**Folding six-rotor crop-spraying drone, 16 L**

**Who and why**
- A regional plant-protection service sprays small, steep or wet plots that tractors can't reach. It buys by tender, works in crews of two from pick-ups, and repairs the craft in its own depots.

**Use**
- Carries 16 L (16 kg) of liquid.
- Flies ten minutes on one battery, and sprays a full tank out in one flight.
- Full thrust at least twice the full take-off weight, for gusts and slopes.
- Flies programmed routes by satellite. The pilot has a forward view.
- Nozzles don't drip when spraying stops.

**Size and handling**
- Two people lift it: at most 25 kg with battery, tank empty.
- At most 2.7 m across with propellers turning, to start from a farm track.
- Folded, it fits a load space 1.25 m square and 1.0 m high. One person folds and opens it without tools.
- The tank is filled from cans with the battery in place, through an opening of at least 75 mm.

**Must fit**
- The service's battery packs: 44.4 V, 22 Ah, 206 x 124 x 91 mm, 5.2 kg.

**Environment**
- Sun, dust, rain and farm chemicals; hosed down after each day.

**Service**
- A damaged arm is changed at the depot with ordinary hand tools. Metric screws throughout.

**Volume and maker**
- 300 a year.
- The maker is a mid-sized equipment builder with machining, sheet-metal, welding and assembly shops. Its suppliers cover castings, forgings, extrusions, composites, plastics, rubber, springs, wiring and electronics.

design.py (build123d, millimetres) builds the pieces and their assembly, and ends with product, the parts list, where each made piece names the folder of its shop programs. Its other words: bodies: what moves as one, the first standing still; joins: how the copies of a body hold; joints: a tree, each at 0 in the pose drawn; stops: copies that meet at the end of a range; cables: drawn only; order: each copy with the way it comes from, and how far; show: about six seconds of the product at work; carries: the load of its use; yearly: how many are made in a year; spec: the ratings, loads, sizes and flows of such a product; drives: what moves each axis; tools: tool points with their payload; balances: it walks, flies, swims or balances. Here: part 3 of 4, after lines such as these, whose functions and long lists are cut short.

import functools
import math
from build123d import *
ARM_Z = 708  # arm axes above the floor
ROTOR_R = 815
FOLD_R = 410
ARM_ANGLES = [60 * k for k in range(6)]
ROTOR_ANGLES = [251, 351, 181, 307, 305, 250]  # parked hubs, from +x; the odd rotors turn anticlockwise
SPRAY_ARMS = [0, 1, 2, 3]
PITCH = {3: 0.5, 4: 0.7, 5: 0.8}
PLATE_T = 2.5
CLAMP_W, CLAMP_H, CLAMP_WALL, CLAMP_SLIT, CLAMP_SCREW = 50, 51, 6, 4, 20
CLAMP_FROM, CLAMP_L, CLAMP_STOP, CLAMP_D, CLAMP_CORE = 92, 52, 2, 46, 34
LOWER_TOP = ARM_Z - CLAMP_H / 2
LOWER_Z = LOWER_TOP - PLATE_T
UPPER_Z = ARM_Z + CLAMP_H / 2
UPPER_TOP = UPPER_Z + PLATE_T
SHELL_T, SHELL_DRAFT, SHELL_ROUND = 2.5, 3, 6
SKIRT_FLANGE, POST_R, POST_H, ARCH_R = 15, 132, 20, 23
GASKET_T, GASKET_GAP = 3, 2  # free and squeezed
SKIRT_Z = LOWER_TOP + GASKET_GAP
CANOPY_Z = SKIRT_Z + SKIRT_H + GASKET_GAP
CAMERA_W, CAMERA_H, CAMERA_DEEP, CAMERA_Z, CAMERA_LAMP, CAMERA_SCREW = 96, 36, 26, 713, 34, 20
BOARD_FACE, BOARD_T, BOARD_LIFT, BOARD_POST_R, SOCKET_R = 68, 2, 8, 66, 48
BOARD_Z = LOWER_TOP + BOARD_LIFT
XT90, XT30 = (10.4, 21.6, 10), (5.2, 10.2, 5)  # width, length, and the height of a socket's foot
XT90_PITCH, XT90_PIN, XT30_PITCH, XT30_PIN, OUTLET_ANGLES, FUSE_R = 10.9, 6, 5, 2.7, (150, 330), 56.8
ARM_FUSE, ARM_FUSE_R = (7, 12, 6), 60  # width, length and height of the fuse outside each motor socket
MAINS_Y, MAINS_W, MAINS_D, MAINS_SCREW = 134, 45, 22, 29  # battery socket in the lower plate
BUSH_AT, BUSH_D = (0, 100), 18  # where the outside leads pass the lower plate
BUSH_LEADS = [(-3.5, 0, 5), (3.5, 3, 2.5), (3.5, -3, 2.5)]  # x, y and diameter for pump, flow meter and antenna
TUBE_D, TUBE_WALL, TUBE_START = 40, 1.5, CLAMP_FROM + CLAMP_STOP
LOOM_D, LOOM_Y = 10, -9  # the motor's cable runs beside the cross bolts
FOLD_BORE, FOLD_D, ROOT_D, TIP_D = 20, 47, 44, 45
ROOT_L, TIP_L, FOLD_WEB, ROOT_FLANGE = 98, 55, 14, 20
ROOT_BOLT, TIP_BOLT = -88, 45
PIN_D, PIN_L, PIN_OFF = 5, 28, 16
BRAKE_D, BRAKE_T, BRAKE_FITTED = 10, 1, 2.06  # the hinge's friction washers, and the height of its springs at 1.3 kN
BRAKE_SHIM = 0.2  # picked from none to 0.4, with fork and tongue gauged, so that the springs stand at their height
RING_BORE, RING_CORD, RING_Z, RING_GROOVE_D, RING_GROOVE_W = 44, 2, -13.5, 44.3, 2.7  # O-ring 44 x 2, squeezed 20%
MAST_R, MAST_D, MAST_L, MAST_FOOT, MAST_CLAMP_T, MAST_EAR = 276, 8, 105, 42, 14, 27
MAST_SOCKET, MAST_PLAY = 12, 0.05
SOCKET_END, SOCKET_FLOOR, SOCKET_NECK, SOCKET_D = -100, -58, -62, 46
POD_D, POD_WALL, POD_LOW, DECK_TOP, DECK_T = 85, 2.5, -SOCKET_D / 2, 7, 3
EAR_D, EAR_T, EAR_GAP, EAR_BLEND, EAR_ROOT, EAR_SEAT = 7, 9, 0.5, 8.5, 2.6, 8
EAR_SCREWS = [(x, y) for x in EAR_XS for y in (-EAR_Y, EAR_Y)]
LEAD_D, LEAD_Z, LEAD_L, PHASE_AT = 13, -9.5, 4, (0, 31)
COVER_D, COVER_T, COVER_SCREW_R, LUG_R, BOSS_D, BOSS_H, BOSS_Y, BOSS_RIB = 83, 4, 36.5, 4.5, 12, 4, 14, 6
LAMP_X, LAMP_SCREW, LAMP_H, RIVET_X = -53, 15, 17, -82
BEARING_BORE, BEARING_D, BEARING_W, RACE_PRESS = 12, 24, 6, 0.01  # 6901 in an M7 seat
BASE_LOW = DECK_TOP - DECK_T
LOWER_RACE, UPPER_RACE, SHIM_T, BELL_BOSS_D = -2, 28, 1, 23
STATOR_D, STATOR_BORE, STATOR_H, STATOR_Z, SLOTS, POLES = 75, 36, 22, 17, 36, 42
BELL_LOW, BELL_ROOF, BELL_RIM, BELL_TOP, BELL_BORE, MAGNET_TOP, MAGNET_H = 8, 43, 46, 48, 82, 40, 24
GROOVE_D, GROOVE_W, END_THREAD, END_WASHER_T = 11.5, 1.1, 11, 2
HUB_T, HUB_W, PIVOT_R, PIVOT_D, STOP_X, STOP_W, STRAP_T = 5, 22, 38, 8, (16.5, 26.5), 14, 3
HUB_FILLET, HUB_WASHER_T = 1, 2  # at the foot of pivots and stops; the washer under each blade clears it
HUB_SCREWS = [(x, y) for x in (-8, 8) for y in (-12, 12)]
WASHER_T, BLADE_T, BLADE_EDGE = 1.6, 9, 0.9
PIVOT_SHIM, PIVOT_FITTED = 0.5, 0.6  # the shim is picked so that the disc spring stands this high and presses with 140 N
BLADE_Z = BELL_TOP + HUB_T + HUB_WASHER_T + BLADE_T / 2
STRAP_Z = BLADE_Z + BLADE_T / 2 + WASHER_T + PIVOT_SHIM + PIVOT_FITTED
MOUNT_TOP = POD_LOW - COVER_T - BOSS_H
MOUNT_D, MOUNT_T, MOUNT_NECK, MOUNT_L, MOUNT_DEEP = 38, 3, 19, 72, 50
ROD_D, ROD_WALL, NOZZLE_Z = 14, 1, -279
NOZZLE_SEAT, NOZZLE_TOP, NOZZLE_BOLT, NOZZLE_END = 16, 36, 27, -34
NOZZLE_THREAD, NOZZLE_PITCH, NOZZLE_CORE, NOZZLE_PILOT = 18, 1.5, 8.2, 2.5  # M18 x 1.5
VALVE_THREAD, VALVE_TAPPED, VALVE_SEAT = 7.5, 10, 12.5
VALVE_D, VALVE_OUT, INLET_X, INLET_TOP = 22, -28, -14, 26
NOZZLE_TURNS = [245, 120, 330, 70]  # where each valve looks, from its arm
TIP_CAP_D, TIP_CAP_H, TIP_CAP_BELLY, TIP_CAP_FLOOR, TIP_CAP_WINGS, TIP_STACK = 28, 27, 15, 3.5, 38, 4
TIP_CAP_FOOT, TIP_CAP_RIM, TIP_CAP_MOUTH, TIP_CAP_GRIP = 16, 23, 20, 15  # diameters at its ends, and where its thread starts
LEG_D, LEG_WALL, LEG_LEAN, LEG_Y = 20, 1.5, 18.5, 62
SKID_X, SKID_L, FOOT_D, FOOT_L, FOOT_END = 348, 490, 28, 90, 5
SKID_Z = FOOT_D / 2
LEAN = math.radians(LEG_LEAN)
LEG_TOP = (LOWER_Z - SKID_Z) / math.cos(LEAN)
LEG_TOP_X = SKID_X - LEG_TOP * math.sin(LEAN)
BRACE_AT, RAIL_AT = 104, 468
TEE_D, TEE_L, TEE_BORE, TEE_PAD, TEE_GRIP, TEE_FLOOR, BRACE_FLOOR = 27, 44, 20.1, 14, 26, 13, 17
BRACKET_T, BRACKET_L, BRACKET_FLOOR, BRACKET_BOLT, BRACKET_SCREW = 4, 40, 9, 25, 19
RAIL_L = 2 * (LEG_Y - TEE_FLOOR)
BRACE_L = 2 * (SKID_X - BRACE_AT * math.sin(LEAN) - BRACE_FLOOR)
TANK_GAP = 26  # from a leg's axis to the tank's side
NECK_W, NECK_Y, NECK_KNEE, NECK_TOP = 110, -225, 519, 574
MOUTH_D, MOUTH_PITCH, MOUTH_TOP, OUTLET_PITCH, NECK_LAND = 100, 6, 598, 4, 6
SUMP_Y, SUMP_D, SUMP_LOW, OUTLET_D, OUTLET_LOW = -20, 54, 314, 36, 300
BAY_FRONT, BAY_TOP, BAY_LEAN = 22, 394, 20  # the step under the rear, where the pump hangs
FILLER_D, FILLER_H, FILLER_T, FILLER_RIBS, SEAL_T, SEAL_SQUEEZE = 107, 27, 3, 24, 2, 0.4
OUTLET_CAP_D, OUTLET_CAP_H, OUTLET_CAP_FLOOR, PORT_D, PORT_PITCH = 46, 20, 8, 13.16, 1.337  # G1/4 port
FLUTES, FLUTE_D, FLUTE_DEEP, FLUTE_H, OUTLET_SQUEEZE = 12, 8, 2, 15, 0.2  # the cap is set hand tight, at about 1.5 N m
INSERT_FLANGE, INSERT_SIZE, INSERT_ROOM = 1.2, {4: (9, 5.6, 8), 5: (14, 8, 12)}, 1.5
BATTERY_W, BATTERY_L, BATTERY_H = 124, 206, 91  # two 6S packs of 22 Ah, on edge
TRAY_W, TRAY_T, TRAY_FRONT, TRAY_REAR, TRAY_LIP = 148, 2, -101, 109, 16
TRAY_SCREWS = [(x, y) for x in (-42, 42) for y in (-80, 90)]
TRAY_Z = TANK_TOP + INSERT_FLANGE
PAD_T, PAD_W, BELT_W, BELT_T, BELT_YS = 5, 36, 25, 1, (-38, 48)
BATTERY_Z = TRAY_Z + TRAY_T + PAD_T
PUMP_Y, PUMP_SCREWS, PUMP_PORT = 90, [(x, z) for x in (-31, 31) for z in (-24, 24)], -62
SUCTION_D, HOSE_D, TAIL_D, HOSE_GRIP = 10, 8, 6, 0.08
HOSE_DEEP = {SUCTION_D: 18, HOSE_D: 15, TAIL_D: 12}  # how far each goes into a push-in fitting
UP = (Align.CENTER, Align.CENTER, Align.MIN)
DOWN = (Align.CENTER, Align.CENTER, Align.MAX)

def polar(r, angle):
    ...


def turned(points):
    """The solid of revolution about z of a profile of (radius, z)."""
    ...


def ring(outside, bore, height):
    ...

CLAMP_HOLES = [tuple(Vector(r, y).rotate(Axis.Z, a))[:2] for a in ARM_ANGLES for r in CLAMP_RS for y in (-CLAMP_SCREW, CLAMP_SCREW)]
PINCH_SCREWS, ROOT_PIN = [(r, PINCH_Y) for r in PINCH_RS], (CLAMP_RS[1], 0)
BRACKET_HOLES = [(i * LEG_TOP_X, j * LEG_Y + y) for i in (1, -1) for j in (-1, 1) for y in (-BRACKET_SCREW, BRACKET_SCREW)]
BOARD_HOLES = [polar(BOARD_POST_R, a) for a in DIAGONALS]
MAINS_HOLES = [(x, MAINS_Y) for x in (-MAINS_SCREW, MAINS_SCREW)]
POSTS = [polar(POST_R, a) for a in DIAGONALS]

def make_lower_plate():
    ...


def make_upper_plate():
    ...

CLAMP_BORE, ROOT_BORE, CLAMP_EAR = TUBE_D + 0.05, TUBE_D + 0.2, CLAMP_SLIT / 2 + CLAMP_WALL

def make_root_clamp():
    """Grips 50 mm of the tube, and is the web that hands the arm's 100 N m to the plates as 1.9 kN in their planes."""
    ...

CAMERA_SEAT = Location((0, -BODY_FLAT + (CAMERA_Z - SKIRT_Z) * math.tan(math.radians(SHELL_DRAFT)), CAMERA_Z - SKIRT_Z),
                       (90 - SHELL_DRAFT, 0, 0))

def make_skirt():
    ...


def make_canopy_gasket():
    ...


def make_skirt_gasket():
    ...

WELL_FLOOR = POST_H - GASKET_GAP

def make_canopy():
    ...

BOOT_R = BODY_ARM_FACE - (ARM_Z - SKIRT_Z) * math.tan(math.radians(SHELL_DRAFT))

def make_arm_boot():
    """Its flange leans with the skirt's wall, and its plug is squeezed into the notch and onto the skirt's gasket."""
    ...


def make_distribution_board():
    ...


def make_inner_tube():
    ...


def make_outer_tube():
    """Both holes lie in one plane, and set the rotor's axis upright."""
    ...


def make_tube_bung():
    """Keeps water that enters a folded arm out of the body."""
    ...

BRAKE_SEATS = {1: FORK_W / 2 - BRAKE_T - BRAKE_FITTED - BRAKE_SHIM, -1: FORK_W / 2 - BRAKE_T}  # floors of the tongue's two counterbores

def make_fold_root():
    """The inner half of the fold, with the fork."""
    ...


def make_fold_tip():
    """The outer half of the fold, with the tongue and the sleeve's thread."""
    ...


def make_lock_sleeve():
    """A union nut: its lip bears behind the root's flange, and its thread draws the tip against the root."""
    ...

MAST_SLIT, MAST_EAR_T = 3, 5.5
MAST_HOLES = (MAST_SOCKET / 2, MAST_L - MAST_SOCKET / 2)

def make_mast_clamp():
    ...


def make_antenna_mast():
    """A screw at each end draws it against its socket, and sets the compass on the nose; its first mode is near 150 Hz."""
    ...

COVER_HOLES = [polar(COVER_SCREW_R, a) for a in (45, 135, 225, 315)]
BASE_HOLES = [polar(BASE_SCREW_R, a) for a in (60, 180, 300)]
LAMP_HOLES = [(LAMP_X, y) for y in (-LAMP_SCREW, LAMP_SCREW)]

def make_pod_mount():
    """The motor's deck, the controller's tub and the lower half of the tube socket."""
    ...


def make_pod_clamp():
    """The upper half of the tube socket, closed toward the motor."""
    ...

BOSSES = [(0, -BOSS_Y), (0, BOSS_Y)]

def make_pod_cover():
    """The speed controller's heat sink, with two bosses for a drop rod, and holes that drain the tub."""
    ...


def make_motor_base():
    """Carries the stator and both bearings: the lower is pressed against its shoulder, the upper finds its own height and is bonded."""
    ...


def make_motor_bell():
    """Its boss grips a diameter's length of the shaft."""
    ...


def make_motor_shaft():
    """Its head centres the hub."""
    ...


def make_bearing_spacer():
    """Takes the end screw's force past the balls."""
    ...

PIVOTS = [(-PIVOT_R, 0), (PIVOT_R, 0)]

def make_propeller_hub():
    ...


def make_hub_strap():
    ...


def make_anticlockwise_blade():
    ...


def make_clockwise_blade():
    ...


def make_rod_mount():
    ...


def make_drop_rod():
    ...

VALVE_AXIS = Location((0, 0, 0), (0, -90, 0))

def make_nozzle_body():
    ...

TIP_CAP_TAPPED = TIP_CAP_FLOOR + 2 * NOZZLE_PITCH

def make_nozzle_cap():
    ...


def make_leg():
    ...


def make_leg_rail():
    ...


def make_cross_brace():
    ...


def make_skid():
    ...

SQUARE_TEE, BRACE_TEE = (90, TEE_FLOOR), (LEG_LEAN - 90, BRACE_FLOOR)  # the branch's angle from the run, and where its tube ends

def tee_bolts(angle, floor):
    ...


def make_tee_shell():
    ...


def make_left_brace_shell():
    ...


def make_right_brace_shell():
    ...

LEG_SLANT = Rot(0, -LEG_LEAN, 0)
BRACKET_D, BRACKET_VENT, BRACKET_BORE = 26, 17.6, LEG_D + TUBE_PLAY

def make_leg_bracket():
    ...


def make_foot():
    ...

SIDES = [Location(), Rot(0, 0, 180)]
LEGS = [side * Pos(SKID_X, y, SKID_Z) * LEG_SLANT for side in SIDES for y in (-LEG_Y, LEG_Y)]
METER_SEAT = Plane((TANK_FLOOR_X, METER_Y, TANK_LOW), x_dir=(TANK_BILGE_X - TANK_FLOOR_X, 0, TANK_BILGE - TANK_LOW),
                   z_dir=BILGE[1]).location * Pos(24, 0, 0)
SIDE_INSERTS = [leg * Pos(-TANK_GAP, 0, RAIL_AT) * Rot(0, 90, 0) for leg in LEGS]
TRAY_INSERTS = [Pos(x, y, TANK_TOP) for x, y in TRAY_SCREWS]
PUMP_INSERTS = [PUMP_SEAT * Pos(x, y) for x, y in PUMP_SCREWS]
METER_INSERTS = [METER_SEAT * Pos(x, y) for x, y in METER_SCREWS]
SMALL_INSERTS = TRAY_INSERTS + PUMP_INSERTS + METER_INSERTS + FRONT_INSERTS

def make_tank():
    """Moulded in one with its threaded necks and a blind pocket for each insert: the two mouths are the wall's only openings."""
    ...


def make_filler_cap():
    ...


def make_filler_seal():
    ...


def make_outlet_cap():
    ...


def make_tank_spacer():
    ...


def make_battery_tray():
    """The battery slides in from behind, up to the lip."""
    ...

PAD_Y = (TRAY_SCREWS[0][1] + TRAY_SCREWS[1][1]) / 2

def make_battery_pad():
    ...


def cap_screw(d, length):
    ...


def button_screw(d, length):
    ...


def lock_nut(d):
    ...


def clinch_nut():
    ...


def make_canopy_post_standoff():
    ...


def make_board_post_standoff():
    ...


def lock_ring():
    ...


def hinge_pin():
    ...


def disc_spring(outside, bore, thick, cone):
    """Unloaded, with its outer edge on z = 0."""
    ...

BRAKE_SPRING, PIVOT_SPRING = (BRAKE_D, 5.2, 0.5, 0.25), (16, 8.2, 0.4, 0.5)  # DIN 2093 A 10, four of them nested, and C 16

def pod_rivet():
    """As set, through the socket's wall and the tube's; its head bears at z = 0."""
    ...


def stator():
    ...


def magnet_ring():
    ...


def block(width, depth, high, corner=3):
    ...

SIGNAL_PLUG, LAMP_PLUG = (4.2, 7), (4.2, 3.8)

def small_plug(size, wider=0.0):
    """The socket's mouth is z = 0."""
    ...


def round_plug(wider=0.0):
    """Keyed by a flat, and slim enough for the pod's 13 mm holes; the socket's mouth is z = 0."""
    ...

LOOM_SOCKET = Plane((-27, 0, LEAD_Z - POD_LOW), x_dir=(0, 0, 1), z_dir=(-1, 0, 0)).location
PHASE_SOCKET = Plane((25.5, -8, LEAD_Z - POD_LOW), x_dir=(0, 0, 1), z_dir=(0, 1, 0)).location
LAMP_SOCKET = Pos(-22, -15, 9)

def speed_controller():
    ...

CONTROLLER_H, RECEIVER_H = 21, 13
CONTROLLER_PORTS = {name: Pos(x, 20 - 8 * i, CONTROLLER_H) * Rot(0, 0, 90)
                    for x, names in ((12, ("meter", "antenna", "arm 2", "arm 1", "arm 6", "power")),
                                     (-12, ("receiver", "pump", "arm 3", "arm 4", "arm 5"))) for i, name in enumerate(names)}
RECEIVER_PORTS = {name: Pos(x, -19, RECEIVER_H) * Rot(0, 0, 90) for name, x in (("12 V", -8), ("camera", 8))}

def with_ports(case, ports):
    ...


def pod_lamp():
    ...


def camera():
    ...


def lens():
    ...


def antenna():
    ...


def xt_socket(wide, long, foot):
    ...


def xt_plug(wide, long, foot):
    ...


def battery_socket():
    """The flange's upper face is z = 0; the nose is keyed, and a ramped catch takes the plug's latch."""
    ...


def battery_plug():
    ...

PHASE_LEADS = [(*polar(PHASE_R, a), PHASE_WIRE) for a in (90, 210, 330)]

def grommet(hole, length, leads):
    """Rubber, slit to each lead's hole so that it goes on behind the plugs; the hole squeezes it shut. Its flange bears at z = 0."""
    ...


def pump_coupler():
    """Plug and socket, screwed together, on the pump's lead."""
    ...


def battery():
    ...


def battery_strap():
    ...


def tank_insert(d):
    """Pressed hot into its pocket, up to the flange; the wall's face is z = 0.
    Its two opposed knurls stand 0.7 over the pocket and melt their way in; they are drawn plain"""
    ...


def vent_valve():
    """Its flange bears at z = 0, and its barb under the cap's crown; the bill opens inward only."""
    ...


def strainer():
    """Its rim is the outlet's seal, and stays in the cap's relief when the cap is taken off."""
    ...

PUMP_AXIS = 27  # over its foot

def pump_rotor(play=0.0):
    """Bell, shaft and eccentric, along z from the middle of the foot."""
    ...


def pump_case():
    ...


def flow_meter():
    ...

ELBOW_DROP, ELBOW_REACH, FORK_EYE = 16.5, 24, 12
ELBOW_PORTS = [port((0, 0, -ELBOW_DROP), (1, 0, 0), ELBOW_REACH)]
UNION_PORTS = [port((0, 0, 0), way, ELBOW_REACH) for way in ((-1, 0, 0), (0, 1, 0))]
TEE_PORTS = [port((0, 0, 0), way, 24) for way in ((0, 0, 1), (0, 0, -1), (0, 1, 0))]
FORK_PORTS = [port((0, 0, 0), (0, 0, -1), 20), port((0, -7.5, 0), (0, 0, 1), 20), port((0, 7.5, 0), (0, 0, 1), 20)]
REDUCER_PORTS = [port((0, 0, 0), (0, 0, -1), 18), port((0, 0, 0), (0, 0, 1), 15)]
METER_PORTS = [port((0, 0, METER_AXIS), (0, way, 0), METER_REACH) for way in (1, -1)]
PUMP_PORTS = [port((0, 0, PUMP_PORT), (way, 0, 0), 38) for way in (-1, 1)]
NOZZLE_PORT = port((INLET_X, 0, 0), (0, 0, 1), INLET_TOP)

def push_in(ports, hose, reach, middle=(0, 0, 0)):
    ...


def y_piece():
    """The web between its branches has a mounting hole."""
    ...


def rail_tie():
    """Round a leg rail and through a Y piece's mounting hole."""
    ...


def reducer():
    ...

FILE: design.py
def outlet_elbow():
    with BuildPart() as p:
        add(push_in(ELBOW_PORTS, SUCTION_D, ELBOW_REACH, (0, 0, -ELBOW_DROP)))
        with BuildSketch():
            RegularPolygon(8, 6, major_radius=False)
        extrude(amount=-5.5)
        Cylinder(7.5, ELBOW_DROP - 5.2, align=DOWN)
        Cylinder(PORT_D / 2, 7, align=UP)
        with Locations((0, 0, 7)):
            Cylinder(3.5, ELBOW_DROP + 7, align=DOWN, mode=Mode.SUBTRACT)
    return p.part


def hose(d, start, end, *between):
    """From one mouth to another, pushed home in both."""
    ends = [[(place * Pos(0, 0, z)).position for z in (-HOSE_DEEP[d], 5)] for place in (start, end)]
    with BuildPart() as p:
        with BuildLine() as path:
            Line(*ends[0])
            Spline(ends[0][1], *between, ends[1][1], tangents=[Plane(start).z_dir, -Plane(end).z_dir], tangent_scalars=(1, 1))
            Line(*ends[1][::-1])
        with BuildSketch(Plane(start).offset(-HOSE_DEEP[d])) as section:
            Circle(d / 2)
            Circle({10: 6.5, 8: 5, 6: 4}[d] / 2, mode=Mode.SUBTRACT)
        sweep(section.sketch, path.wire())
    return p.part


def anti_drip_valve():
    """Its head bears at z = 0, and its diaphragm lies on the seat."""
    r, nose = NOZZLE_THREAD / 2, NOZZLE_CORE - 0.3
    return turned([(0, -VALVE_SEAT), (nose, -VALVE_SEAT), (nose, -VALVE_THREAD), (r, -VALVE_THREAD), (r, 0), (15, 0), (15, 5),
                   (9, 7), (6, 11), (0, 11)])


def spray_tip():
    with BuildPart() as p:
        add(turned([(3, 2), (7.5, 2), (7.5, 0), (4.9, 0), (4.9, -6), (3.5, -8), (0.33, -8), (0.33, -6), (3, -4)]))
        with Locations((0, 0, -8)):
            Box(1.5, 10, 2.4, mode=Mode.SUBTRACT)
    return p.part


HOSE_Y = (TUBE_D + HOSE_D) / 2


def hose_tie():
    with BuildPart() as p:
        with BuildSketch():
            for grow, mode in ((1, Mode.ADD), (0, Mode.SUBTRACT)):
                big, small = TUBE_D / 2 + grow, HOSE_D / 2 + grow
                angle = math.degrees(math.acos((big - small) / HOSE_Y))
                x, y = polar(1, angle)
                with BuildLine(mode=Mode.PRIVATE) as band:
                    ThreePointArc((big * x, big * y), (-big, 0), (big * x, -big * y))
                    Line((big * x, -big * y), (HOSE_Y + small * x, -small * y))
                    ThreePointArc((HOSE_Y + small * x, -small * y), (HOSE_Y + small, 0), (HOSE_Y + small * x, small * y))
                    Line((HOSE_Y + small * x, small * y), (big * x, big * y))
                make_face(band.edges(), mode=mode)
        extrude(amount=1.8, both=True)
    return p.part


# ================================================================ where things are
FLIP = Rot(180, 0, 0)
ALONG = Plane((0, 0, 0), x_dir=(0, 1, 0), z_dir=(1, 0, 0)).location  # lays a piece's z along an arm, with its y up
ARMS = [Pos(0, 0, ARM_Z) * Rot(0, 0, a) for a in ARM_ANGLES]
FOLDS = [arm * Pos(FOLD_R, 0) * ALONG for arm in ARMS]
HINGES = [fold * Pos(PIN_OFF, 0) * Rot(-90, 0, 0) for fold in FOLDS]
PODS = [arm * Pos(ROTOR_R, 0) for arm in ARMS]
ROTORS = [pod * Rot(0, 0, turn - a) for pod, turn, a in zip(PODS, ROTOR_ANGLES, ARM_ANGLES)]
BLADES = [[rotor * Rot(0, 0, a) * Pos(PIVOT_R, 0, BLADE_Z) for a in (0, 180)] for rotor in ROTORS]
NOZZLES = [PODS[k] * Pos(0, 0, NOZZLE_Z) * Rot(0, 0, turn) for k, turn in zip(SPRAY_ARMS, NOZZLE_TURNS)]
# every tip's slot lies along x, so that its fan stands across the line of flight
TIPS = [Pos(nozzle.position) * Pos(0, 0, NOZZLE_END - TIP_STACK + SEAL_SQUEEZE) * Rot(0, 0, 90) for nozzle in NOZZLES]
HOSE_SIDES = [1, 1, -1, -1]  # the hoses run on the rear side of their arms
HOSED_ARMS = list(zip(SPRAY_ARMS, HOSE_SIDES))
TIE_RS, HOSE_ANGLES = (230, 600), {1: 0, -1: 145}  # round the arm, from the hinge's side over the top
REDUCERS = [ARMS[k] * Pos(762, 6 * side, -91) * Rot(0, 122, 0) for k, side in zip(SPRAY_ARMS, HOSE_SIDES)]
SOCKETS = [Rot(0, 0, a) * Pos(SOCKET_R, 0, BOARD_Z + BOARD_T) for a in ARM_ANGLES]
ARM_FUSES = [Rot(0, 0, a) * Pos(ARM_FUSE_R, 0, BOARD_Z + BOARD_T) for a in ARM_ANGLES]
OUTLETS = [Rot(0, 0, a) * Pos(SOCKET_R, 0, BOARD_Z + BOARD_T) for a in OUTLET_ANGLES]
MAINS = Pos(0, MAINS_Y, LOWER_Z)
CAMERA = Pos(0, 0, SKIRT_Z) * CAMERA_SEAT
MAST = ARMS[0] * Pos(MAST_R, 0, MAST_FOOT - MAST_SOCKET)
SIDE_FRAMES = [side * Pos(SKID_X, 0, SKID_Z) * LEG_SLANT for side in SIDES]
SKID_TEES = [leg * Plane((0, 0, 0), x_dir=(0, 0, 1), z_dir=(0, 1, 0)).location for leg in LEGS]
RAIL_TEES = [leg * Pos(0, 0, RAIL_AT) * Rot(0, 0, turn) for leg, turn in zip(LEGS, (90, -90, 90, -90))]
TEE_SHELLS = [tee * turn for tee in SKID_TEES + RAIL_TEES for turn in (Location(), FLIP)]
BRACE_TEES = [leg * Pos(0, 0, BRACE_AT) for leg in LEGS]
BRACKETS = [side * Pos(LEG_TOP_X, y, LOWER_Z) for side in SIDES for y in (-LEG_Y, LEG_Y)]
FEET = [side * Pos(SKID_X, end * (SKID_L / 2 + FOOT_END), SKID_Z) * Rot(90 * end, 0, 0) for side in SIDES for end in (-1, 1)]
OUTWARD = Rot(0, 90, 0)
# the gear's cross bolts, six at each leg, with z toward the head, and half their grip
GEAR_BOLTS = [bolt for leg, brace, inward in zip(LEGS, BRACE_TEES, (1, -1, 1, -1)) for bolt in (
    (leg * OUTWARD, TEE_PAD),
    (leg * Pos(0, 0, TEE_FLOOR + TEE_GRIP / 2) * OUTWARD, TEE_PAD),
    (leg * Pos(0, inward * (TEE_FLOOR + TEE_GRIP / 2), RAIL_AT) * OUTWARD, TEE_PAD),
    (leg * Pos(0, 0, LEG_TOP - BRACKET_BOLT) * OUTWARD, BRACKET_D / 2),
    *[(brace * place * Rot(90 * inward, 0, 0), TEE_PAD) for place in tee_bolts(*BRACE_TEE)])]
FOLD_BOLTS = [(fold * Pos(0, 0, z) * Rot(-90, 0, 0), d / 2) for fold in FOLDS for z, d in ((ROOT_BOLT, ROOT_D), (TIP_BOLT, TIP_D))]
FILLER = Pos(0, NECK_Y, MOUTH_TOP + SEAL_T - SEAL_SQUEEZE + FILLER_T)
OUTLET = Pos(0, SUMP_Y, OUTLET_LOW - SEAL_T + OUTLET_SQUEEZE - OUTLET_CAP_FLOOR)
ELBOW = OUTLET * Rot(0, 0, -41)
UNION = Pos(86, -100, 260) * Rot(0, 0, -41) * Rot(65, 0, 0)
HOSE_TEE = Pos(-183, 0, 315) * Rot(0, -20, 0)
FORKS = [frame * Pos(-LEG_D / 2 - 7, 0, RAIL_AT - LEG_D / 2 - FORK_EYE - 0.87) for frame in SIDE_FRAMES]  # each hangs on its tie
PUMP = Plane((0, PUMP_Y, BAY_TOP - INSERT_FLANGE - PUMP_AXIS), x_dir=(-1, 0, 0), z_dir=(0, -1, 0)).location  # head to the rear
METER = METER_SEAT * Pos(0, 0, INSERT_FLANGE)
BATTERY_Y = TRAY_FRONT + TRAY_T + 2 + BATTERY_L / 2
POWER_MODULE_Y, RECEIVER_Y = -111, 110
CONTROLLER, RECEIVER = Pos(0, 0, BOARD_Z + BOARD_T), Pos(0, RECEIVER_Y, UPPER_TOP)
SIGNALS = {name: case * place for case, ports in ((CONTROLLER, CONTROLLER_PORTS), (RECEIVER, RECEIVER_PORTS)) for name, place in ports.items()}
COUPLER = Plane((-172, 104, 395), z_dir=(-1, 0, 8)).location
TAILS = [f"{side} nozzle hose" for side in ("Right", "Right rear", "Left rear", "Left")]
# each hose's size, its two mouths and the points between; those along the arms bend with the folds, and are listed with the cables
HOSES = {
    "Outlet hose": (SUCTION_D, ELBOW * ELBOW_PORTS[0], UNION * UNION_PORTS[0]),
    "Meter hose": (SUCTION_D, UNION * UNION_PORTS[1], METER * METER_PORTS[0], (100, -76, 322)),
    "Suction hose": (SUCTION_D, METER * METER_PORTS[1], PUMP * PUMP_PORTS[0], (96, 112, 352)),
    "Pressure hose": (HOSE_D, PUMP * PUMP_PORTS[1], HOSE_TEE * TEE_PORTS[2], (-100, 136, 351), (-160, 80, 333)),
    "Left feed hose": (HOSE_D, HOSE_TEE * TEE_PORTS[0], FORKS[1] * FORK_PORTS[0]),
    "Right feed hose": (HOSE_D, HOSE_TEE * TEE_PORTS[1], FORKS[0] * FORK_PORTS[0], (-130, -25, 238), (-60, -76, 218), (43, -126, 247),
                        (92, -126, 291), (143, -82, 345), (186, -24, 372)),
    **{name: (TAIL_D, place * REDUCER_PORTS[1], nozzle * NOZZLE_PORT, (pod * Pos(-18, polar(INLET_X + 3, turn)[1], -130)).position,
              (nozzle * Pos(INLET_X - 2, 0, 70)).position)
       for name, place, nozzle, pod, turn in zip(TAILS, REDUCERS, NOZZLES, PODS, NOZZLE_TURNS)},
}

if __name__ == "__main__":
    m3x6, m3x8, m3x12, m3x25 = (button_screw(3, n) for n in (6, 8, 12, 25))
    m4x10, m4x14 = (button_screw(4, n) for n in (10, 14))
    shape = functools.cache(lambda make, *sizes: make(*sizes))
    assembly = Compound(children=[
        Pos(0, 0, LOWER_Z) * make_lower_plate(),  # Lower plate-1
        Pos(0, 0, UPPER_Z) * make_upper_plate(),  # Upper plate-1
        *[arm * Pos(CLAMP_FROM, 0) * ALONG * shape(make_root_clamp) for arm in ARMS],  # Root clamp
        *[Pos(x, y, LOWER_Z) * FLIP * m4x10 for x, y in CLAMP_HOLES],  # Lower plate screw
        *[Pos(x, y, UPPER_TOP) * m4x10 for x, y in CLAMP_HOLES],  # Upper plate screw
        *[arm * Pos(r, y, CLAMP_EAR) * shape(cap_screw, 4, 16) for arm in ARMS for r, y in PINCH_SCREWS],  # Pinch screw
        *[arm * Pos(*ROOT_PIN, CLAMP_H / 2) * shape(cap_screw, 4, 50) for arm in ARMS],  # Root bolt
        Pos(0, 0, LOWER_TOP) * make_skirt_gasket(),  # Skirt gasket-1
        Pos(0, 0, SKIRT_Z) * make_skirt(),  # Skirt-1
        Pos(0, 0, CANOPY_Z - GASKET_GAP) * make_canopy_gasket(),  # Canopy gasket-1
        Pos(0, 0, CANOPY_Z) * make_canopy(),  # Canopy-1
        *[Pos(x, y, UPPER_Z) * FLIP * shape(clinch_nut) for x, y in POSTS],  # Press nut
        *[Pos(x, y, CANOPY_Z - GASKET_GAP) * shape(make_canopy_post_standoff) for x, y in POSTS],  # Canopy post
        *[Pos(x, y, CANOPY_Z + WELL_FLOOR + SHELL_T) * shape(ring, 9, 4.3, 0.8) for x, y in POSTS],  # Canopy washer
        *[Pos(x, y, CANOPY_Z + WELL_FLOOR + SHELL_T + 0.8) * m4x10 for x, y in POSTS],  # Canopy screw
        CAMERA * camera(),  # Camera-1
        CAMERA * Pos(0, 0, CAMERA_DEEP - 3) * lens(),  # Camera lens-1
        *[CAMERA * Pos(x, 0, CAMERA_DEEP - 3) * shape(lens) for x in (-CAMERA_LAMP, CAMERA_LAMP)],  # Camera lamp
        *[CAMERA * Pos(x, 0, -SHELL_T) * FLIP * m3x8 for x in (-CAMERA_SCREW, CAMERA_SCREW)],  # Camera screw
        Pos(0, 0, BOARD_Z) * make_distribution_board(),  # Distribution board-1
        *[Pos(x, y, LOWER_TOP) * shape(make_board_post_standoff) for x, y in BOARD_HOLES],  # Board post
        *[Pos(x, y, LOWER_Z) * FLIP * m3x6 for x, y in BOARD_HOLES],  # Post screw
        *[Pos(x, y, BOARD_Z + BOARD_T) * m3x6 for x, y in BOARD_HOLES],  # Board screw
        *[place * shape(xt_socket, *XT90) for place in SOCKETS],  # Motor socket
        *[place * shape(xt_plug, *XT90) for place in SOCKETS],  # Motor plug
        *[place * shape(block, *ARM_FUSE, 0.5) for place in ARM_FUSES],  # Arm fuse
        *[place * shape(xt_socket, *XT30) for place in OUTLETS],  # Outlet socket
        *[place * shape(xt_plug, *XT30) for place in OUTLETS],  # Outlet plug
        CONTROLLER * with_ports(block(40, 53.5, CONTROLLER_H), CONTROLLER_PORTS),  # Flight controller-1
        Pos(0, POWER_MODULE_Y, UPPER_TOP) * block(34.5, 53.5, 14.5),  # Power module-1
        RECEIVER * with_ports(block(34, 50, RECEIVER_H), RECEIVER_PORTS),  # Receiver-1
        *[place * shape(small_plug, SIGNAL_PLUG) for place in SIGNALS.values()],  # Signal plug
        MAINS * battery_socket(),  # Battery socket-1
        MAINS * battery_plug(),  # Battery plug-1
        *[Pos(x, y, LOWER_TOP) * m3x12 for x, y in MAINS_HOLES],  # Socket screw
        *[Pos(x, y, LOWER_Z - 3) * FLIP * shape(lock_nut, 3) for x, y in MAINS_HOLES],  # Socket nut
        Pos(*BUSH_AT, LOWER_TOP) * FLIP * grommet(BUSH_D, PLATE_T + 1, BUSH_LEADS),  # Plate bush-1
        ARMS[0] * Pos(MAST_R, 0) * Rot(0, 0, 180) * ALONG * make_mast_clamp(),  # Mast clamp-1
        ARMS[0] * Pos(MAST_R, -MAST_EAR - 0.5, MAST_SLIT / 2 + MAST_EAR_T) * cap_screw(3, 14),  # Mast clamp screw-1
        MAST * make_antenna_mast(),  # Antenna mast-1
        MAST * Pos(0, 0, MAST_L) * antenna(),  # Satellite antenna-1
        *[MAST * Pos(0, MAST_CLAMP_T / 2, z) * Rot(-90, 0, 0) * shape(button_screw, 3, 10) for z in MAST_HOLES],  # Mast screw
        *[arm * Pos(TUBE_START, 0) * ALONG * shape(make_inner_tube) for arm in ARMS],  # Inner tube
        *[arm * Pos(TUBE_START + 2, 0) * ALONG * shape(make_tube_bung) for arm in ARMS],  # Tube bung
        *[arm * Pos(BOOT_R, 0) * ALONG * shape(make_arm_boot) for arm in ARMS],  # Arm boot
        *[fold * shape(make_fold_root) for fold in FOLDS],  # Fold root
        *[fold * Pos(0, 0, RING_Z) * shape(lock_ring) for fold in FOLDS],  # Lock ring
        *[fold * shape(make_fold_tip) for fold in FOLDS],  # Fold tip
        *[fold * shape(make_lock_sleeve) for fold in FOLDS],  # Lock sleeve
        *[hinge * Pos(0, 0, -PIN_L / 2) * shape(hinge_pin) for hinge in HINGES],  # Hinge pin
        *[hinge * turn * Pos(0, 0, BRAKE_SEATS[-1]) * shape(ring, BRAKE_D, 5.3, BRAKE_T) for hinge in HINGES for turn in (FLIP, Location())],  # Hinge washer
        *[hinge * Pos(0, 0, BRAKE_SEATS[1]) * shape(ring, BRAKE_D, PIN_D + 0.1, BRAKE_SHIM) for hinge in HINGES],  # Hinge shim
        *[hinge * Pos(0, 0, BRAKE_SEATS[1] + BRAKE_SHIM - 0.1 + i * BRAKE_SPRING[2]) * shape(disc_spring, *BRAKE_SPRING) for hinge in HINGES for i in range(4)],  # Hinge spring
        *[place * Pos(0, 0, half) * shape(cap_screw, 4, 55) for place, half in FOLD_BOLTS],  # Fold bolt
        *[place * FLIP * Pos(0, 0, half) * shape(lock_nut, 4) for place, half in FOLD_BOLTS],  # Fold nut
        *[fold * Pos(0, 0, FOLD_WEB) * shape(make_outer_tube) for fold in FOLDS],  # Outer tube
        *[pod * shape(make_pod_mount) for pod in PODS],  # Pod mount
        *[pod * Pos(SOCKET_FLOOR, 0, LEAD_Z) * ALONG * shape(grommet, LEAD_D, LEAD_L, ((0, 0, LOOM_D),)) for pod in PODS],  # Lead bush
        *[pod * Pos(*PHASE_AT, BASE_LOW) * shape(grommet, LEAD_D, DECK_T, tuple(PHASE_LEADS)) for pod in PODS],  # Phase bush
        *[pod * shape(make_pod_clamp) for pod in PODS],  # Pod clamp
        *[pod * Pos(x, y, EAR_SEAT) * shape(cap_screw, 3, 16) for pod in PODS for x, y in EAR_SCREWS],  # Pod clamp screw
        *[pod * Pos(RIVET_X, 0, POD_LOW) * FLIP * shape(pod_rivet) for pod in PODS],  # Pod rivet
        *[pod * Pos(0, 0, POD_LOW) * shape(make_pod_cover) for pod in PODS],  # Pod cover
        *[pod * Pos(x, y, POD_LOW - COVER_T) * FLIP * m3x8 for pod in PODS for x, y in COVER_HOLES],  # Cover screw
        *[pod * Pos(0, 0, POD_LOW) * shape(speed_controller) for pod in PODS],  # Speed controller
        *[pod * Pos(0, 0, POD_LOW) * LOOM_SOCKET * shape(round_plug) for pod in PODS],  # Arm plug
        *[pod * Pos(0, 0, POD_LOW) * PHASE_SOCKET * shape(round_plug) for pod in PODS],  # Phase plug
        *[pod * Pos(0, 0, POD_LOW) * LAMP_SOCKET * shape(small_plug, LAMP_PLUG) for pod in PODS],  # Lamp plug
        *[pod * Pos(LAMP_X, 0, POD_LOW) * shape(pod_lamp) for pod in PODS],  # Pod lamp
        *[pod * Pos(x, y, POD_LOW - 4) * FLIP * shape(cap_screw, 3, 10) for pod in PODS for x, y in LAMP_HOLES],  # Lamp screw
        *[pod * shape(make_motor_base) for pod in PODS],  # Motor base

        *[pod * Pos(x, y, BASE_LOW) * FLIP * m3x8 for pod in PODS for x, y in BASE_HOLES],  # Motor screw
        *[pod * Pos(0, 0, STATOR_Z) * shape(stator) for pod in PODS],  # Stator
        *[pod * Pos(0, 0, z) * shape(ring, BEARING_D, 16, BEARING_W) for pod in PODS for z in (LOWER_RACE, UPPER_RACE)],  # Bearing outer ring
        *[rotor * Pos(0, 0, z) * shape(ring, 15.8, BEARING_BORE, BEARING_W) for rotor in ROTORS for z in (LOWER_RACE, UPPER_RACE)],  # Bearing inner ring
        *[rotor * Pos(0, 0, LOWER_RACE + BEARING_W) * shape(make_bearing_spacer) for rotor in ROTORS],  # Bearing spacer
        *[rotor * Pos(0, 0, UPPER_RACE + BEARING_W) * shape(ring, 15.8, BEARING_BORE + 0.1, SHIM_T) for rotor in ROTORS],  # Shim
        *[rotor * shape(make_motor_shaft) for rotor in ROTORS],  # Motor shaft
        *[rotor * Pos(0, 0, LOWER_RACE - END_WASHER_T) * shape(ring, 15, 5.3, END_WASHER_T) for rotor in ROTORS],  # Shaft washer
        *[rotor * Pos(0, 0, LOWER_RACE - END_WASHER_T) * FLIP * shape(button_screw, 5, 12) for rotor in ROTORS],  # Shaft screw
        *[rotor * shape(make_motor_bell) for rotor in ROTORS],  # Motor bell
        *[rotor * Pos(0, 0, MAGNET_TOP - MAGNET_H) * shape(magnet_ring) for rotor in ROTORS],  # Magnet ring
        *[rotor * Pos(0, 0, BELL_TOP) * shape(make_propeller_hub) for rotor in ROTORS],  # Propeller hub
        *[rotor * Pos(x, y, BELL_TOP + HUB_T) * shape(cap_screw, 3, 10) for rotor in ROTORS for x, y in HUB_SCREWS],  # Hub screw
        *[rotor * Pos(0, 0, STRAP_Z) * shape(make_hub_strap) for rotor in ROTORS],  # Hub strap
        *[rotor * Pos(x, y, STRAP_Z + STRAP_T) * shape(ring, 12, 4.3, 1) for rotor in ROTORS for x, y in PIVOTS],  # Pivot washer
        *[rotor * Pos(x, y, STRAP_Z + STRAP_T + 1) * shape(cap_screw, 4, 12) for rotor in ROTORS for x, y in PIVOTS],  # Pivot screw
        *[rotor * Pos(x, y, BELL_TOP + HUB_T) * shape(ring, 20, 10.5, HUB_WASHER_T) for rotor in ROTORS for x, y in PIVOTS],  # Hub washer
        *[place * Pos(0, 0, BLADE_T / 2) * shape(ring, 16, 8.4, WASHER_T) for pair in BLADES for place in pair],  # Blade washer
        *[place * Pos(0, 0, BLADE_T / 2 + WASHER_T) * shape(ring, 14, PIVOT_D, PIVOT_SHIM) for pair in BLADES for place in pair],  # Pivot shim
        *[rotor * Pos(x, y, STRAP_Z + 0.15) * FLIP * shape(disc_spring, *PIVOT_SPRING) for rotor in ROTORS for x, y in PIVOTS[::-1]],  # Pivot spring
        *[place * shape(make_anticlockwise_blade) for pair in BLADES[::2] for place in pair],  # Anticlockwise blade
        *[place * shape(make_clockwise_blade) for pair in BLADES[1::2] for place in pair],  # Clockwise blade
        *[PODS[k] * Pos(0, 0, MOUNT_TOP) * shape(make_rod_mount) for k in SPRAY_ARMS],  # Rod mount
        *[PODS[k] * Pos(x, y, MOUNT_TOP - MOUNT_T) * FLIP * m3x8 for k in SPRAY_ARMS for x, y in BOSSES],  # Rod screw
        *[nozzle * Pos(0, 0, NOZZLE_SEAT) * shape(make_drop_rod) for nozzle in NOZZLES],  # Drop rod
        *[nozzle * shape(make_nozzle_body) for nozzle in NOZZLES],  # Nozzle body
        *[nozzle * Pos(0, MOUNT_NECK / 2, NOZZLE_BOLT) * Rot(-90, 0, 0) * m3x25 for nozzle in NOZZLES],  # Nozzle bolt
        *[nozzle * Pos(0, -MOUNT_NECK / 2, NOZZLE_BOLT) * Rot(90, 0, 0) * shape(lock_nut, 3) for nozzle in NOZZLES],  # Nozzle nut
        *[nozzle * Pos(VALVE_OUT, 0) * VALVE_AXIS * shape(anti_drip_valve) for nozzle in NOZZLES],  # Anti-drip valve
        *[nozzle * Pos(0, 0, NOZZLE_END - SEAL_T + SEAL_SQUEEZE) * shape(ring, 16, 7, SEAL_T) for nozzle in NOZZLES],  # Tip seal
        *[place * shape(spray_tip) for place in TIPS],  # Spray tip
        *[nozzle * Pos(0, 0, NOZZLE_END - TIP_STACK + SEAL_SQUEEZE - TIP_CAP_FLOOR) * shape(make_nozzle_cap) for nozzle in NOZZLES],  # Nozzle cap
        *[place * shape(reducer) for place in REDUCERS],  # Reducer
        hose(*HOSES["Right nozzle hose"]),  # Right nozzle hose-1
        hose(*HOSES["Right rear nozzle hose"]),  # Right rear nozzle hose-1
        hose(*HOSES["Left rear nozzle hose"]),  # Left rear nozzle hose-1
        hose(*HOSES["Left nozzle hose"]),  # Left nozzle hose-1
        *[nozzle * NOZZLE_PORT * Pos(0, 0, -8) * shape(ring, TAIL_D + 1, TAIL_D - HOSE_GRIP, 5) for nozzle in NOZZLES],  # Hose clip
        *[ARMS[k] * Pos(r, 0) * Rot(HOSE_ANGLES[side], 0, 0) * ALONG * shape(hose_tie) for k, side in HOSED_ARMS for r in TIE_RS],  # Hose tie
        *[leg * Pos(0, 0, TEE_FLOOR) * shape(make_leg) for leg in LEGS],  # Leg
        *[frame * Pos(0, -RAIL_L / 2, RAIL_AT) * Rot(-90, 0, 0) * shape(make_leg_rail) for frame in SIDE_FRAMES],  # Leg rail
        *[frame * Pos(0, -SKID_L / 2) * Rot(-90, 0, 0) * shape(make_skid) for frame in SIDE_FRAMES],  # Skid
        *[Pos(-BRACE_L / 2, y, SKID_Z + BRACE_AT * math.cos(LEAN)) * OUTWARD * shape(make_cross_brace) for y in (-LEG_Y, LEG_Y)],  # Cross brace
        *[place * shape(make_tee_shell) for place in TEE_SHELLS],  # Tee shell
        *[place * shape(make_left_brace_shell) for place in BRACE_TEES],  # Left brace shell
        *[place * shape(make_right_brace_shell) for place in BRACE_TEES],  # Right brace shell
        *[place * shape(make_leg_bracket) for place in BRACKETS],  # Leg bracket
        *[place * shape(make_foot) for place in FEET],  # Foot
        *[place * Pos(0, 0, half) * shape(button_screw, 5, 35) for place, half in GEAR_BOLTS],  # Gear bolt
        *[place * FLIP * Pos(0, 0, half) * shape(lock_nut, 5) for place, half in GEAR_BOLTS],  # Gear nut
        *[Pos(x, y, LOWER_TOP) * m4x14 for x, y in BRACKET_HOLES],  # Bracket bolt
        *[Pos(x, y, LOWER_Z - BRACKET_T) * FLIP * shape(lock_nut, 4) for x, y in BRACKET_HOLES],  # Bracket nut
        make_tank(),  # Tank-1
        *[place * shape(tank_insert, 5) for place in SIDE_INSERTS],  # Side insert
        *[place * shape(tank_insert, 4) for place in SMALL_INSERTS],  # Tank insert
        *[place * Pos(0, 0, INSERT_FLANGE) * shape(make_tank_spacer) for place in SIDE_INSERTS],  # Tank spacer
        *[place * Pos(0, 0, TANK_GAP + TEE_PAD) * shape(button_screw, 5, 50) for place in SIDE_INSERTS],  # Tank bolt
        FILLER * make_filler_cap(),  # Filler cap-1
        FILLER * Pos(0, 0, -FILLER_T - SEAL_T) * make_filler_seal(),  # Filler seal-1
        FILLER * vent_valve(),  # Vent valve-1
        OUTLET * make_outlet_cap(),  # Outlet cap-1
        OUTLET * Pos(0, 0, OUTLET_CAP_FLOOR) * strainer(),  # Strainer-1
        ELBOW * outlet_elbow(),  # Outlet elbow-1
        UNION * push_in(UNION_PORTS, SUCTION_D, ELBOW_REACH),  # Union elbow-1
        HOSE_TEE * push_in(TEE_PORTS, HOSE_D, 24),  # Hose tee-1
        *[place * shape(y_piece) for place in FORKS],  # Y piece
        *[frame * Pos(0, 0, RAIL_AT) * shape(rail_tie) for frame in SIDE_FRAMES],  # Rail tie
        hose(*HOSES["Outlet hose"]),  # Outlet hose-1
        hose(*HOSES["Meter hose"]),  # Meter hose-1
        hose(*HOSES["Suction hose"]),  # Suction hose-1
        hose(*HOSES["Pressure hose"]),  # Pressure hose-1
        hose(*HOSES["Left feed hose"]),  # Left feed hose-1
        hose(*HOSES["Right feed hose"]),  # Right feed hose-1
        METER * flow_meter(),  # Flow meter-1
        *[place * Pos(0, 0, INSERT_FLANGE + 3) * m4x10 for place in METER_INSERTS],  # Meter screw
        PUMP * pump_case(),  # Pump-1
        PUMP * pump_rotor(),  # Pump rotor-1
        COUPLER * pump_coupler(),  # Pump coupler-1
        *[place * Pos(0, 0, INSERT_FLANGE + 3.5) * m4x10 for place in PUMP_INSERTS],  # Pump screw
        Pos(0, 0, TRAY_Z) * make_battery_tray(),  # Battery tray-1
        *[place * Pos(0, 0, INSERT_FLANGE + TRAY_T) * m4x10 for place in TRAY_INSERTS],  # Tray screw
        *[Pos(x, PAD_Y, TRAY_Z + TRAY_T) * shape(make_battery_pad) for x, _ in TRAY_SCREWS[::2]],  # Battery pad
        Pos(0, BATTERY_Y, BATTERY_Z) * battery(),  # Battery-1
        *[Pos(0, y, TRAY_Z) * shape(battery_strap) for y in BELT_YS],  # Battery strap
    ])


# ================================================================ the product
def at(place, *point):
    return [round(v, 3) for v in (place * Pos(*point)).position]


def way(place, *direction):
    return [round(v, 5) for v in (place * Pos(*direction)).position - place.position]


def copies(name, count, k=0):
    """The names of that many copies; with k, those of the k-th set (an arm, a leg)."""
    return [f"{name}-{k * count + i + 1}" for i in range(count)]


def made(name, material, finish, **more):
    return {name: {"folder": name.lower().replace(" ", "_"), "material": material, "finish": finish, **more}}


def standard(size, *names, finish="stainless steel"):
    return {name: {"bought": size, "finish": finish} for name in names}


def unit(name, bought, material, finish, grams, **more):
    return {name: {"bought": bought, "material": material, "finish": finish, "grams": grams, **more}}


def thread(male, d, pitch, start, end):
    return {"male": male, "d": d, "pitch": pitch, "from": list(start), "to": list(end)}


ALUMINIUM, ANODISED, NYLON, BLACK = "aluminium 6061-T6", "black anodised", "PA6-GF30", "black plastic"
RED, CARBON, MILKY, HOSE = "#ee2e1c plastic", "#262628 plastic", "#ececee plastic", "#e6e6e2 plastic"
YELLOW = "#f2b01c plastic"
MOTOR = "frameless outrunner motor 7522, 36 slots, 42 poles, N42SH, 100 rpm/V, 60 V, 34 A rated, 3 kW peak"
PUMP_UNIT = "diaphragm pump with brushless motor, controller, bracket and 3.5 bar bypass valve, 12S to 14S (36 to 61 V) 60 W, 5 L/min, IP67"
CAMERA_UNIT = "flight camera with two lamps, 12 V 6 W, sealed, with a gasket on its back"

# the white and green plastics are grades stabilised against sunlight; every screw in tapped metal goes in with medium thread locker
pieces = {
    **made("Lower plate", ALUMINIUM, ANODISED), **made("Upper plate", ALUMINIUM, ANODISED),
    **made("Root clamp", ALUMINIUM, ANODISED), **made("Skirt", "ASA", RED), **made("Canopy", "ASA", RED),
    **made("Canopy gasket", "foam", "black foam"), **made("Arm boot", "rubber EPDM", "#3a3a3c rubber"),
    **made("Skirt gasket", "foam", "black foam"), **made("Tube bung", "foam", "black foam"),
    **made("Distribution board", "FR4", BLACK),
    **made("Mast clamp", ALUMINIUM, ANODISED), **made("Antenna mast", "aluminium 7075-T6", ANODISED),
    **made("Inner tube", ALUMINIUM, ANODISED), **made("Fold root", ALUMINIUM, ANODISED),
    **made("Fold tip", ALUMINIUM, ANODISED), **made("Lock sleeve", NYLON, BLACK),
    **made("Pod mount", ALUMINIUM, ANODISED), **made("Pod clamp", ALUMINIUM, ANODISED), **made("Pod cover", ALUMINIUM, ANODISED),
    **made("Motor base", ALUMINIUM, ANODISED), **made("Motor bell", ALUMINIUM, ANODISED),
    **made("Motor shaft", "stainless steel 420", "stainless steel"), **made("Bearing spacer", ALUMINIUM, "aluminium"),
    **made("Propeller hub", "aluminium 7075-T6", ANODISED), **made("Hub strap", ALUMINIUM, ANODISED),
    **made("Anticlockwise blade", NYLON, CARBON), **made("Clockwise blade", NYLON, CARBON),
    **made("Rod mount", ALUMINIUM, ANODISED), **made("Drop rod", ALUMINIUM, ANODISED),
    **made("Nozzle body", "acetal (POM)", BLACK,
           threads=[thread(True, NOZZLE_THREAD, NOZZLE_PITCH, (0, 0, NOZZLE_END + NOZZLE_PILOT), (0, 0, -19)),
                                                         thread(False, NOZZLE_THREAD, NOZZLE_PITCH, (VALVE_OUT, 0, 0),
                                                                (VALVE_OUT + VALVE_TAPPED, 0, 0))]),
    **made("Nozzle cap", NYLON, "#0c9a6c plastic",
           threads=[thread(False, NOZZLE_THREAD, NOZZLE_PITCH, (0, 0, TIP_CAP_GRIP), (0, 0, TIP_CAP_TAPPED))]),
    **made("Leg", ALUMINIUM, ANODISED), **made("Leg rail", ALUMINIUM, ANODISED), **made("Skid", ALUMINIUM, ANODISED),
    **made("Cross brace", ALUMINIUM, ANODISED),
    **made("Tee shell", NYLON, BLACK), **made("Left brace shell", NYLON, BLACK), **made("Right brace shell", NYLON, BLACK),
    **made("Leg bracket", NYLON, BLACK), **made("Foot", "rubber EPDM", "black rubber"),
    **made("Tank", "HDPE", MILKY), **made("Filler cap", "PP", "#0f74d0 plastic"), **made("Filler seal", "rubber EPDM", "black rubber"),
    **made("Outlet cap", "acetal (POM)", "white plastic"),
    **made("Tank spacer", ALUMINIUM, "aluminium"), **made("Battery tray", "aluminium 5052-H32", ANODISED),
    **made("Battery pad", "foam", "black foam"),
    **standard("ISO7380 M3x6", "Board screw", "Post screw"),
    **standard("ISO7380 M3x8", "Camera screw", "Motor screw"),
    **standard("ISO7380 M3x8", "Cover screw", "Rod screw", finish="blackened steel"),
    **standard("ISO7380 M3x10", "Mast screw"), **standard("ISO7380 M5x12", "Shaft screw"),
    **standard("ISO7380 M3x12", "Socket screw"), **standard("ISO7380 M3x25", "Nozzle bolt"),
    **standard("ISO7380 M4x10", "Lower plate screw", "Upper plate screw", finish="blackened steel"),
    **standard("ISO7380 M4x10", "Canopy screw", "Meter screw", "Pump screw", "Tray screw"),
    **standard("ISO7380 M4x14", "Bracket bolt"), **standard("ISO4762 M4x50", "Root bolt"), **standard("ISO4762 M4x55", "Fold bolt"),
    **standard("ISO7380 M5x35", "Gear bolt", finish="blackened steel"), **standard("ISO7380 M5x50", "Tank bolt"),
    **standard("ISO4762 M3x10", "Hub screw", "Lamp screw"), **standard("ISO4762 M3x14", "Mast clamp screw"),
    **standard("ISO4762 M3x16", "Pod clamp screw"), **standard("ISO4762 M4x12", "Pivot screw"), **standard("ISO4762 M4x16", "Pinch screw"),
    **standard("ISO10511 M3", "Socket nut", "Nozzle nut"),
    **standard("ISO10511 M4", "Fold nut", "Bracket nut", finish="blackened steel"),
    **standard("ISO7040 M5", "Gear nut", finish="blackened steel"),
    **standard("CLINCH M4", "Press nut"),
    **unit("Hinge washer", "washer ISO 7089 M5, 10 x 1, bronze", "bronze", "bronze", 0.5),
    **unit("Hinge pin", f"hardened dowel pin {PIN_D} m6 x {PIN_L}, stainless C1, ISO 8734", "stainless steel", "stainless steel", 4.3),
    **unit("Hinge spring", "disc spring DIN 2093 A, 10 x 5.2 x 0.5, stainless, 325 N", "stainless steel", "stainless steel",
           0.22, flexible=True),
    **unit("Hinge shim", "shim ring 5 x 10 x 0.2, stainless, DIN 988", "stainless steel", "stainless steel", 0.1),
    **unit("Pivot spring", "disc spring DIN 2093 C, 16 x 8.2 x 0.4, stainless, 155 N", "stainless steel", "stainless steel", 0.45,
           flexible=True),
    **unit("Pivot shim", "shim ring 8 x 14 x 0.5, stainless, DIN 988", "stainless steel", "stainless steel", 0.4),
    **unit("Pod rivet", "closed-end blind rivet 4 x 9.5, dome, stainless, grip 3 to 5", "stainless steel", "stainless steel", 1.5, set=True),
    **standard("NYLON M10", "Hub washer", finish=BLACK),
    **standard("NYLON M8", "Blade washer", finish=BLACK), **standard("NYLON M4", "Canopy washer", finish=BLACK),
    **standard("ORING 44x2", "Lock ring", finish="black rubber"),
    **standard("BEARING 6901", "Bearing outer ring", "Bearing inner ring"),  # stainless, 2RS: a rubber seal each side
    **unit("Canopy post", "male-female hexagon standoff M4 x 20 + 8, 7 across flats, brass", "brass", "brass", 7.2,
           threads=[thread(True, 4, 0.7, (0, 0, -1.05), (0, 0, -8)), thread(False, 4, 0.7, (0, 0, POST_H), (0, 0, POST_H - 8))]),
    **unit("Board post", "hexagon standoff M3 x 8, female-female, 5.5 across flats, brass", "brass", "brass", 1.4,
           threads=[thread(False, 3, 0.5, (0, 0, z), (0, 0, BOARD_LIFT / 2)) for z in (0, BOARD_LIFT)]),
    **unit("Shaft washer", "thick washer DIN 7349 M5, 15 x 2, stainless", "stainless steel", "stainless steel", 2.4),
    **unit("Pivot washer", "large washer ISO7093 M4, 12 x 1, stainless", "stainless steel", "stainless steel", 0.8),
    **unit("Shim", "shim ring 12 x 16 x 1", "stainless steel", "stainless steel", 0.6),
    **unit("Outer tube", "roll-wrapped carbon fibre tube 40 x 37, cut and drilled to order", "carbon fibre", CARBON, 94),
    **unit("Stator", MOTOR, "electrical steel", "copper", 329), **unit("Magnet ring", MOTOR, "steel", "nickel", 118),
    **unit("Speed controller", "potted field-oriented speed controller, 12S to 14S, 80 A, with lamp output and sealed sockets", "epoxy", BLACK, 70),
    **unit("Pod lamp", "LED navigation lamp 5 V 1 W, sealed", "PC", "#dcdcd6 plastic", 12),
    **unit("Camera", CAMERA_UNIT, "ABS", BLACK, 70,
           threads=[thread(False, 3, 0.5, (x, 0, 0), (x, 0, 8)) for x in (-CAMERA_SCREW, CAMERA_SCREW)]),
    **unit("Camera lens", CAMERA_UNIT, "glass", "#14161c plastic", 2), **unit("Camera lamp", CAMERA_UNIT, "PC", "#fbfbea plastic", 1),
    **unit("Flight controller", "flight controller with gyroscopes, accelerometers and barometer, 5 V 2 W, on damping tape", "aluminium",
           ANODISED, 56),
    **unit("Power module", "power module, 60 V in, 5 V 3 A and 12 V 2 A out", "aluminium", ANODISED, 39),
    **unit("Receiver", "radio receiver and video link, 12 V 3 W, with inner aerials", "ABS", "#44464c plastic", 30),
    **unit("Satellite antenna", "satellite receiver and compass 63 x 15, 5 V 0.5 W, for an 8 mm mast", "ABS", "white plastic", 45),
    **unit("Motor socket", "XT90 board socket, 45 A, 90 A peak", "PA6", YELLOW, 7),
    **unit("Motor plug", "XT90 cable plug, 45 A, 90 A peak", "PA6", YELLOW, 8),
    **unit("Arm fuse", "board fuse 80 A, 75 V direct current, breaks 1500 A", "epoxy", "white plastic", 1.5),
    **unit("Outlet socket", "XT30 board socket, 15 A", "PA6", YELLOW, 1), **unit("Outlet plug", "XT30 cable plug, 15 A", "PA6", YELLOW, 1),
    **unit("Arm plug", "keyed sealed cable plug, 12 across, two poles of 40 A, 80 A peak, and two signal pins", "PA6", BLACK, 4),
    **unit("Phase plug", "keyed sealed cable plug, 12 across, three poles of 40 A, 80 A peak", "PA6", YELLOW, 4),
    **unit("Signal plug", "keyed latching plug, 1.25 pitch, four poles", "PBT", "white plastic", 0.2),
    **unit("Lamp plug", "keyed latching plug, 1.25 pitch, two poles", "PBT", "white plastic", 0.1),
    **unit("Pump coupler", "keyed in-line connector, four poles, 60 V 5 A, IP67", "PA6", BLACK, 14),
    **unit("Battery socket", "keyed anti-spark panel connector, sealed, two poles, 60 V 300 A, 500 A for 30 s", "PA6", BLACK, 60),
    **unit("Battery plug", "keyed latching anti-spark angled cable plug, two poles, 60 V 300 A, 500 A for 30 s", "PA6", BLACK, 70),
    **unit("Lead bush", "slit cable grommet for a 13 mm hole, one 10 mm cable, EPDM", "rubber EPDM", "black rubber", 0.5),
    **unit("Phase bush", "slit cable grommet for a 13 mm hole, three 3.5 mm leads, EPDM", "rubber EPDM", "black rubber", 0.6),
    **unit("Plate bush", "slit cable grommet for an 18 mm hole, three leads, EPDM", "rubber EPDM", "black rubber", 1.4),
    **unit("Battery", "lithium polymer battery 12S 44.4 V 22 Ah 25C, with protection and thermistor", "lithium polymer",
           "#303034 plastic", 5200),
    **unit("Battery strap", "hook-and-loop battery strap 25 x 600", "webbing", "black fabric", 14, flexible=True),
    **unit("Hose tie", "cable tie 3.6 x 200, nylon, 180 N", "PA6", BLACK, 0.8, flexible=True),
    **unit("Rail tie", "cable tie 3.6 x 140, nylon, 180 N", "PA6", BLACK, 0.5, flexible=True),
    **unit("Side insert", "flanged knurled heat-set insert M5, 8.7 x 12, for an 8 mm hole", "brass", "brass", 4.8,
           threads=[thread(False, 5, PITCH[5], (0, 0, INSERT_FLANGE), (0, 0, -INSERT_SIZE[5][2]))]),
    **unit("Tank insert", "flanged knurled heat-set insert M4, 6.3 x 8, for a 5.6 mm hole", "brass", "brass", 1.5,
           threads=[thread(False, 4, PITCH[4], (0, 0, INSERT_FLANGE), (0, 0, -INSERT_SIZE[4][2]))]),
    **unit("Vent valve", "snap-in duckbill valve for a 4 mm hole, EPDM, opens at 10 mbar", "rubber EPDM", "black rubber", 0.2),
    **unit("Strainer", "cup strainer 37 mm, 100 mesh, in an EPDM rim", "rubber EPDM", "grey rubber", 5),
    **unit("Pump", PUMP_UNIT, "PA6", BLACK, 308), **unit("Pump rotor", PUMP_UNIT, "steel", "steel", 80),
    **unit("Flow meter", "turbine flow meter, 0.3 to 6 L/min, 5 V, for 10 mm tube", "acetal", "white plastic", 35),
    **unit("Anti-drip valve", "screw-in diaphragm check valve M18 x 1.5, sealed, opens at 0.7 bar", "acetal", BLACK, 7,
           threads=[thread(True, NOZZLE_THREAD, NOZZLE_PITCH, (0, 0, 0), (0, 0, -VALVE_THREAD))]),
    **unit("Spray tip", "flat fan spray tip 110-01, 0.4 L/min at 3 bar", "stainless steel", "#d8381c plastic", 4),
    **unit("Tip seal", "nozzle gasket 16 x 7 x 2, EPDM", "rubber EPDM", "black rubber", 0.4),
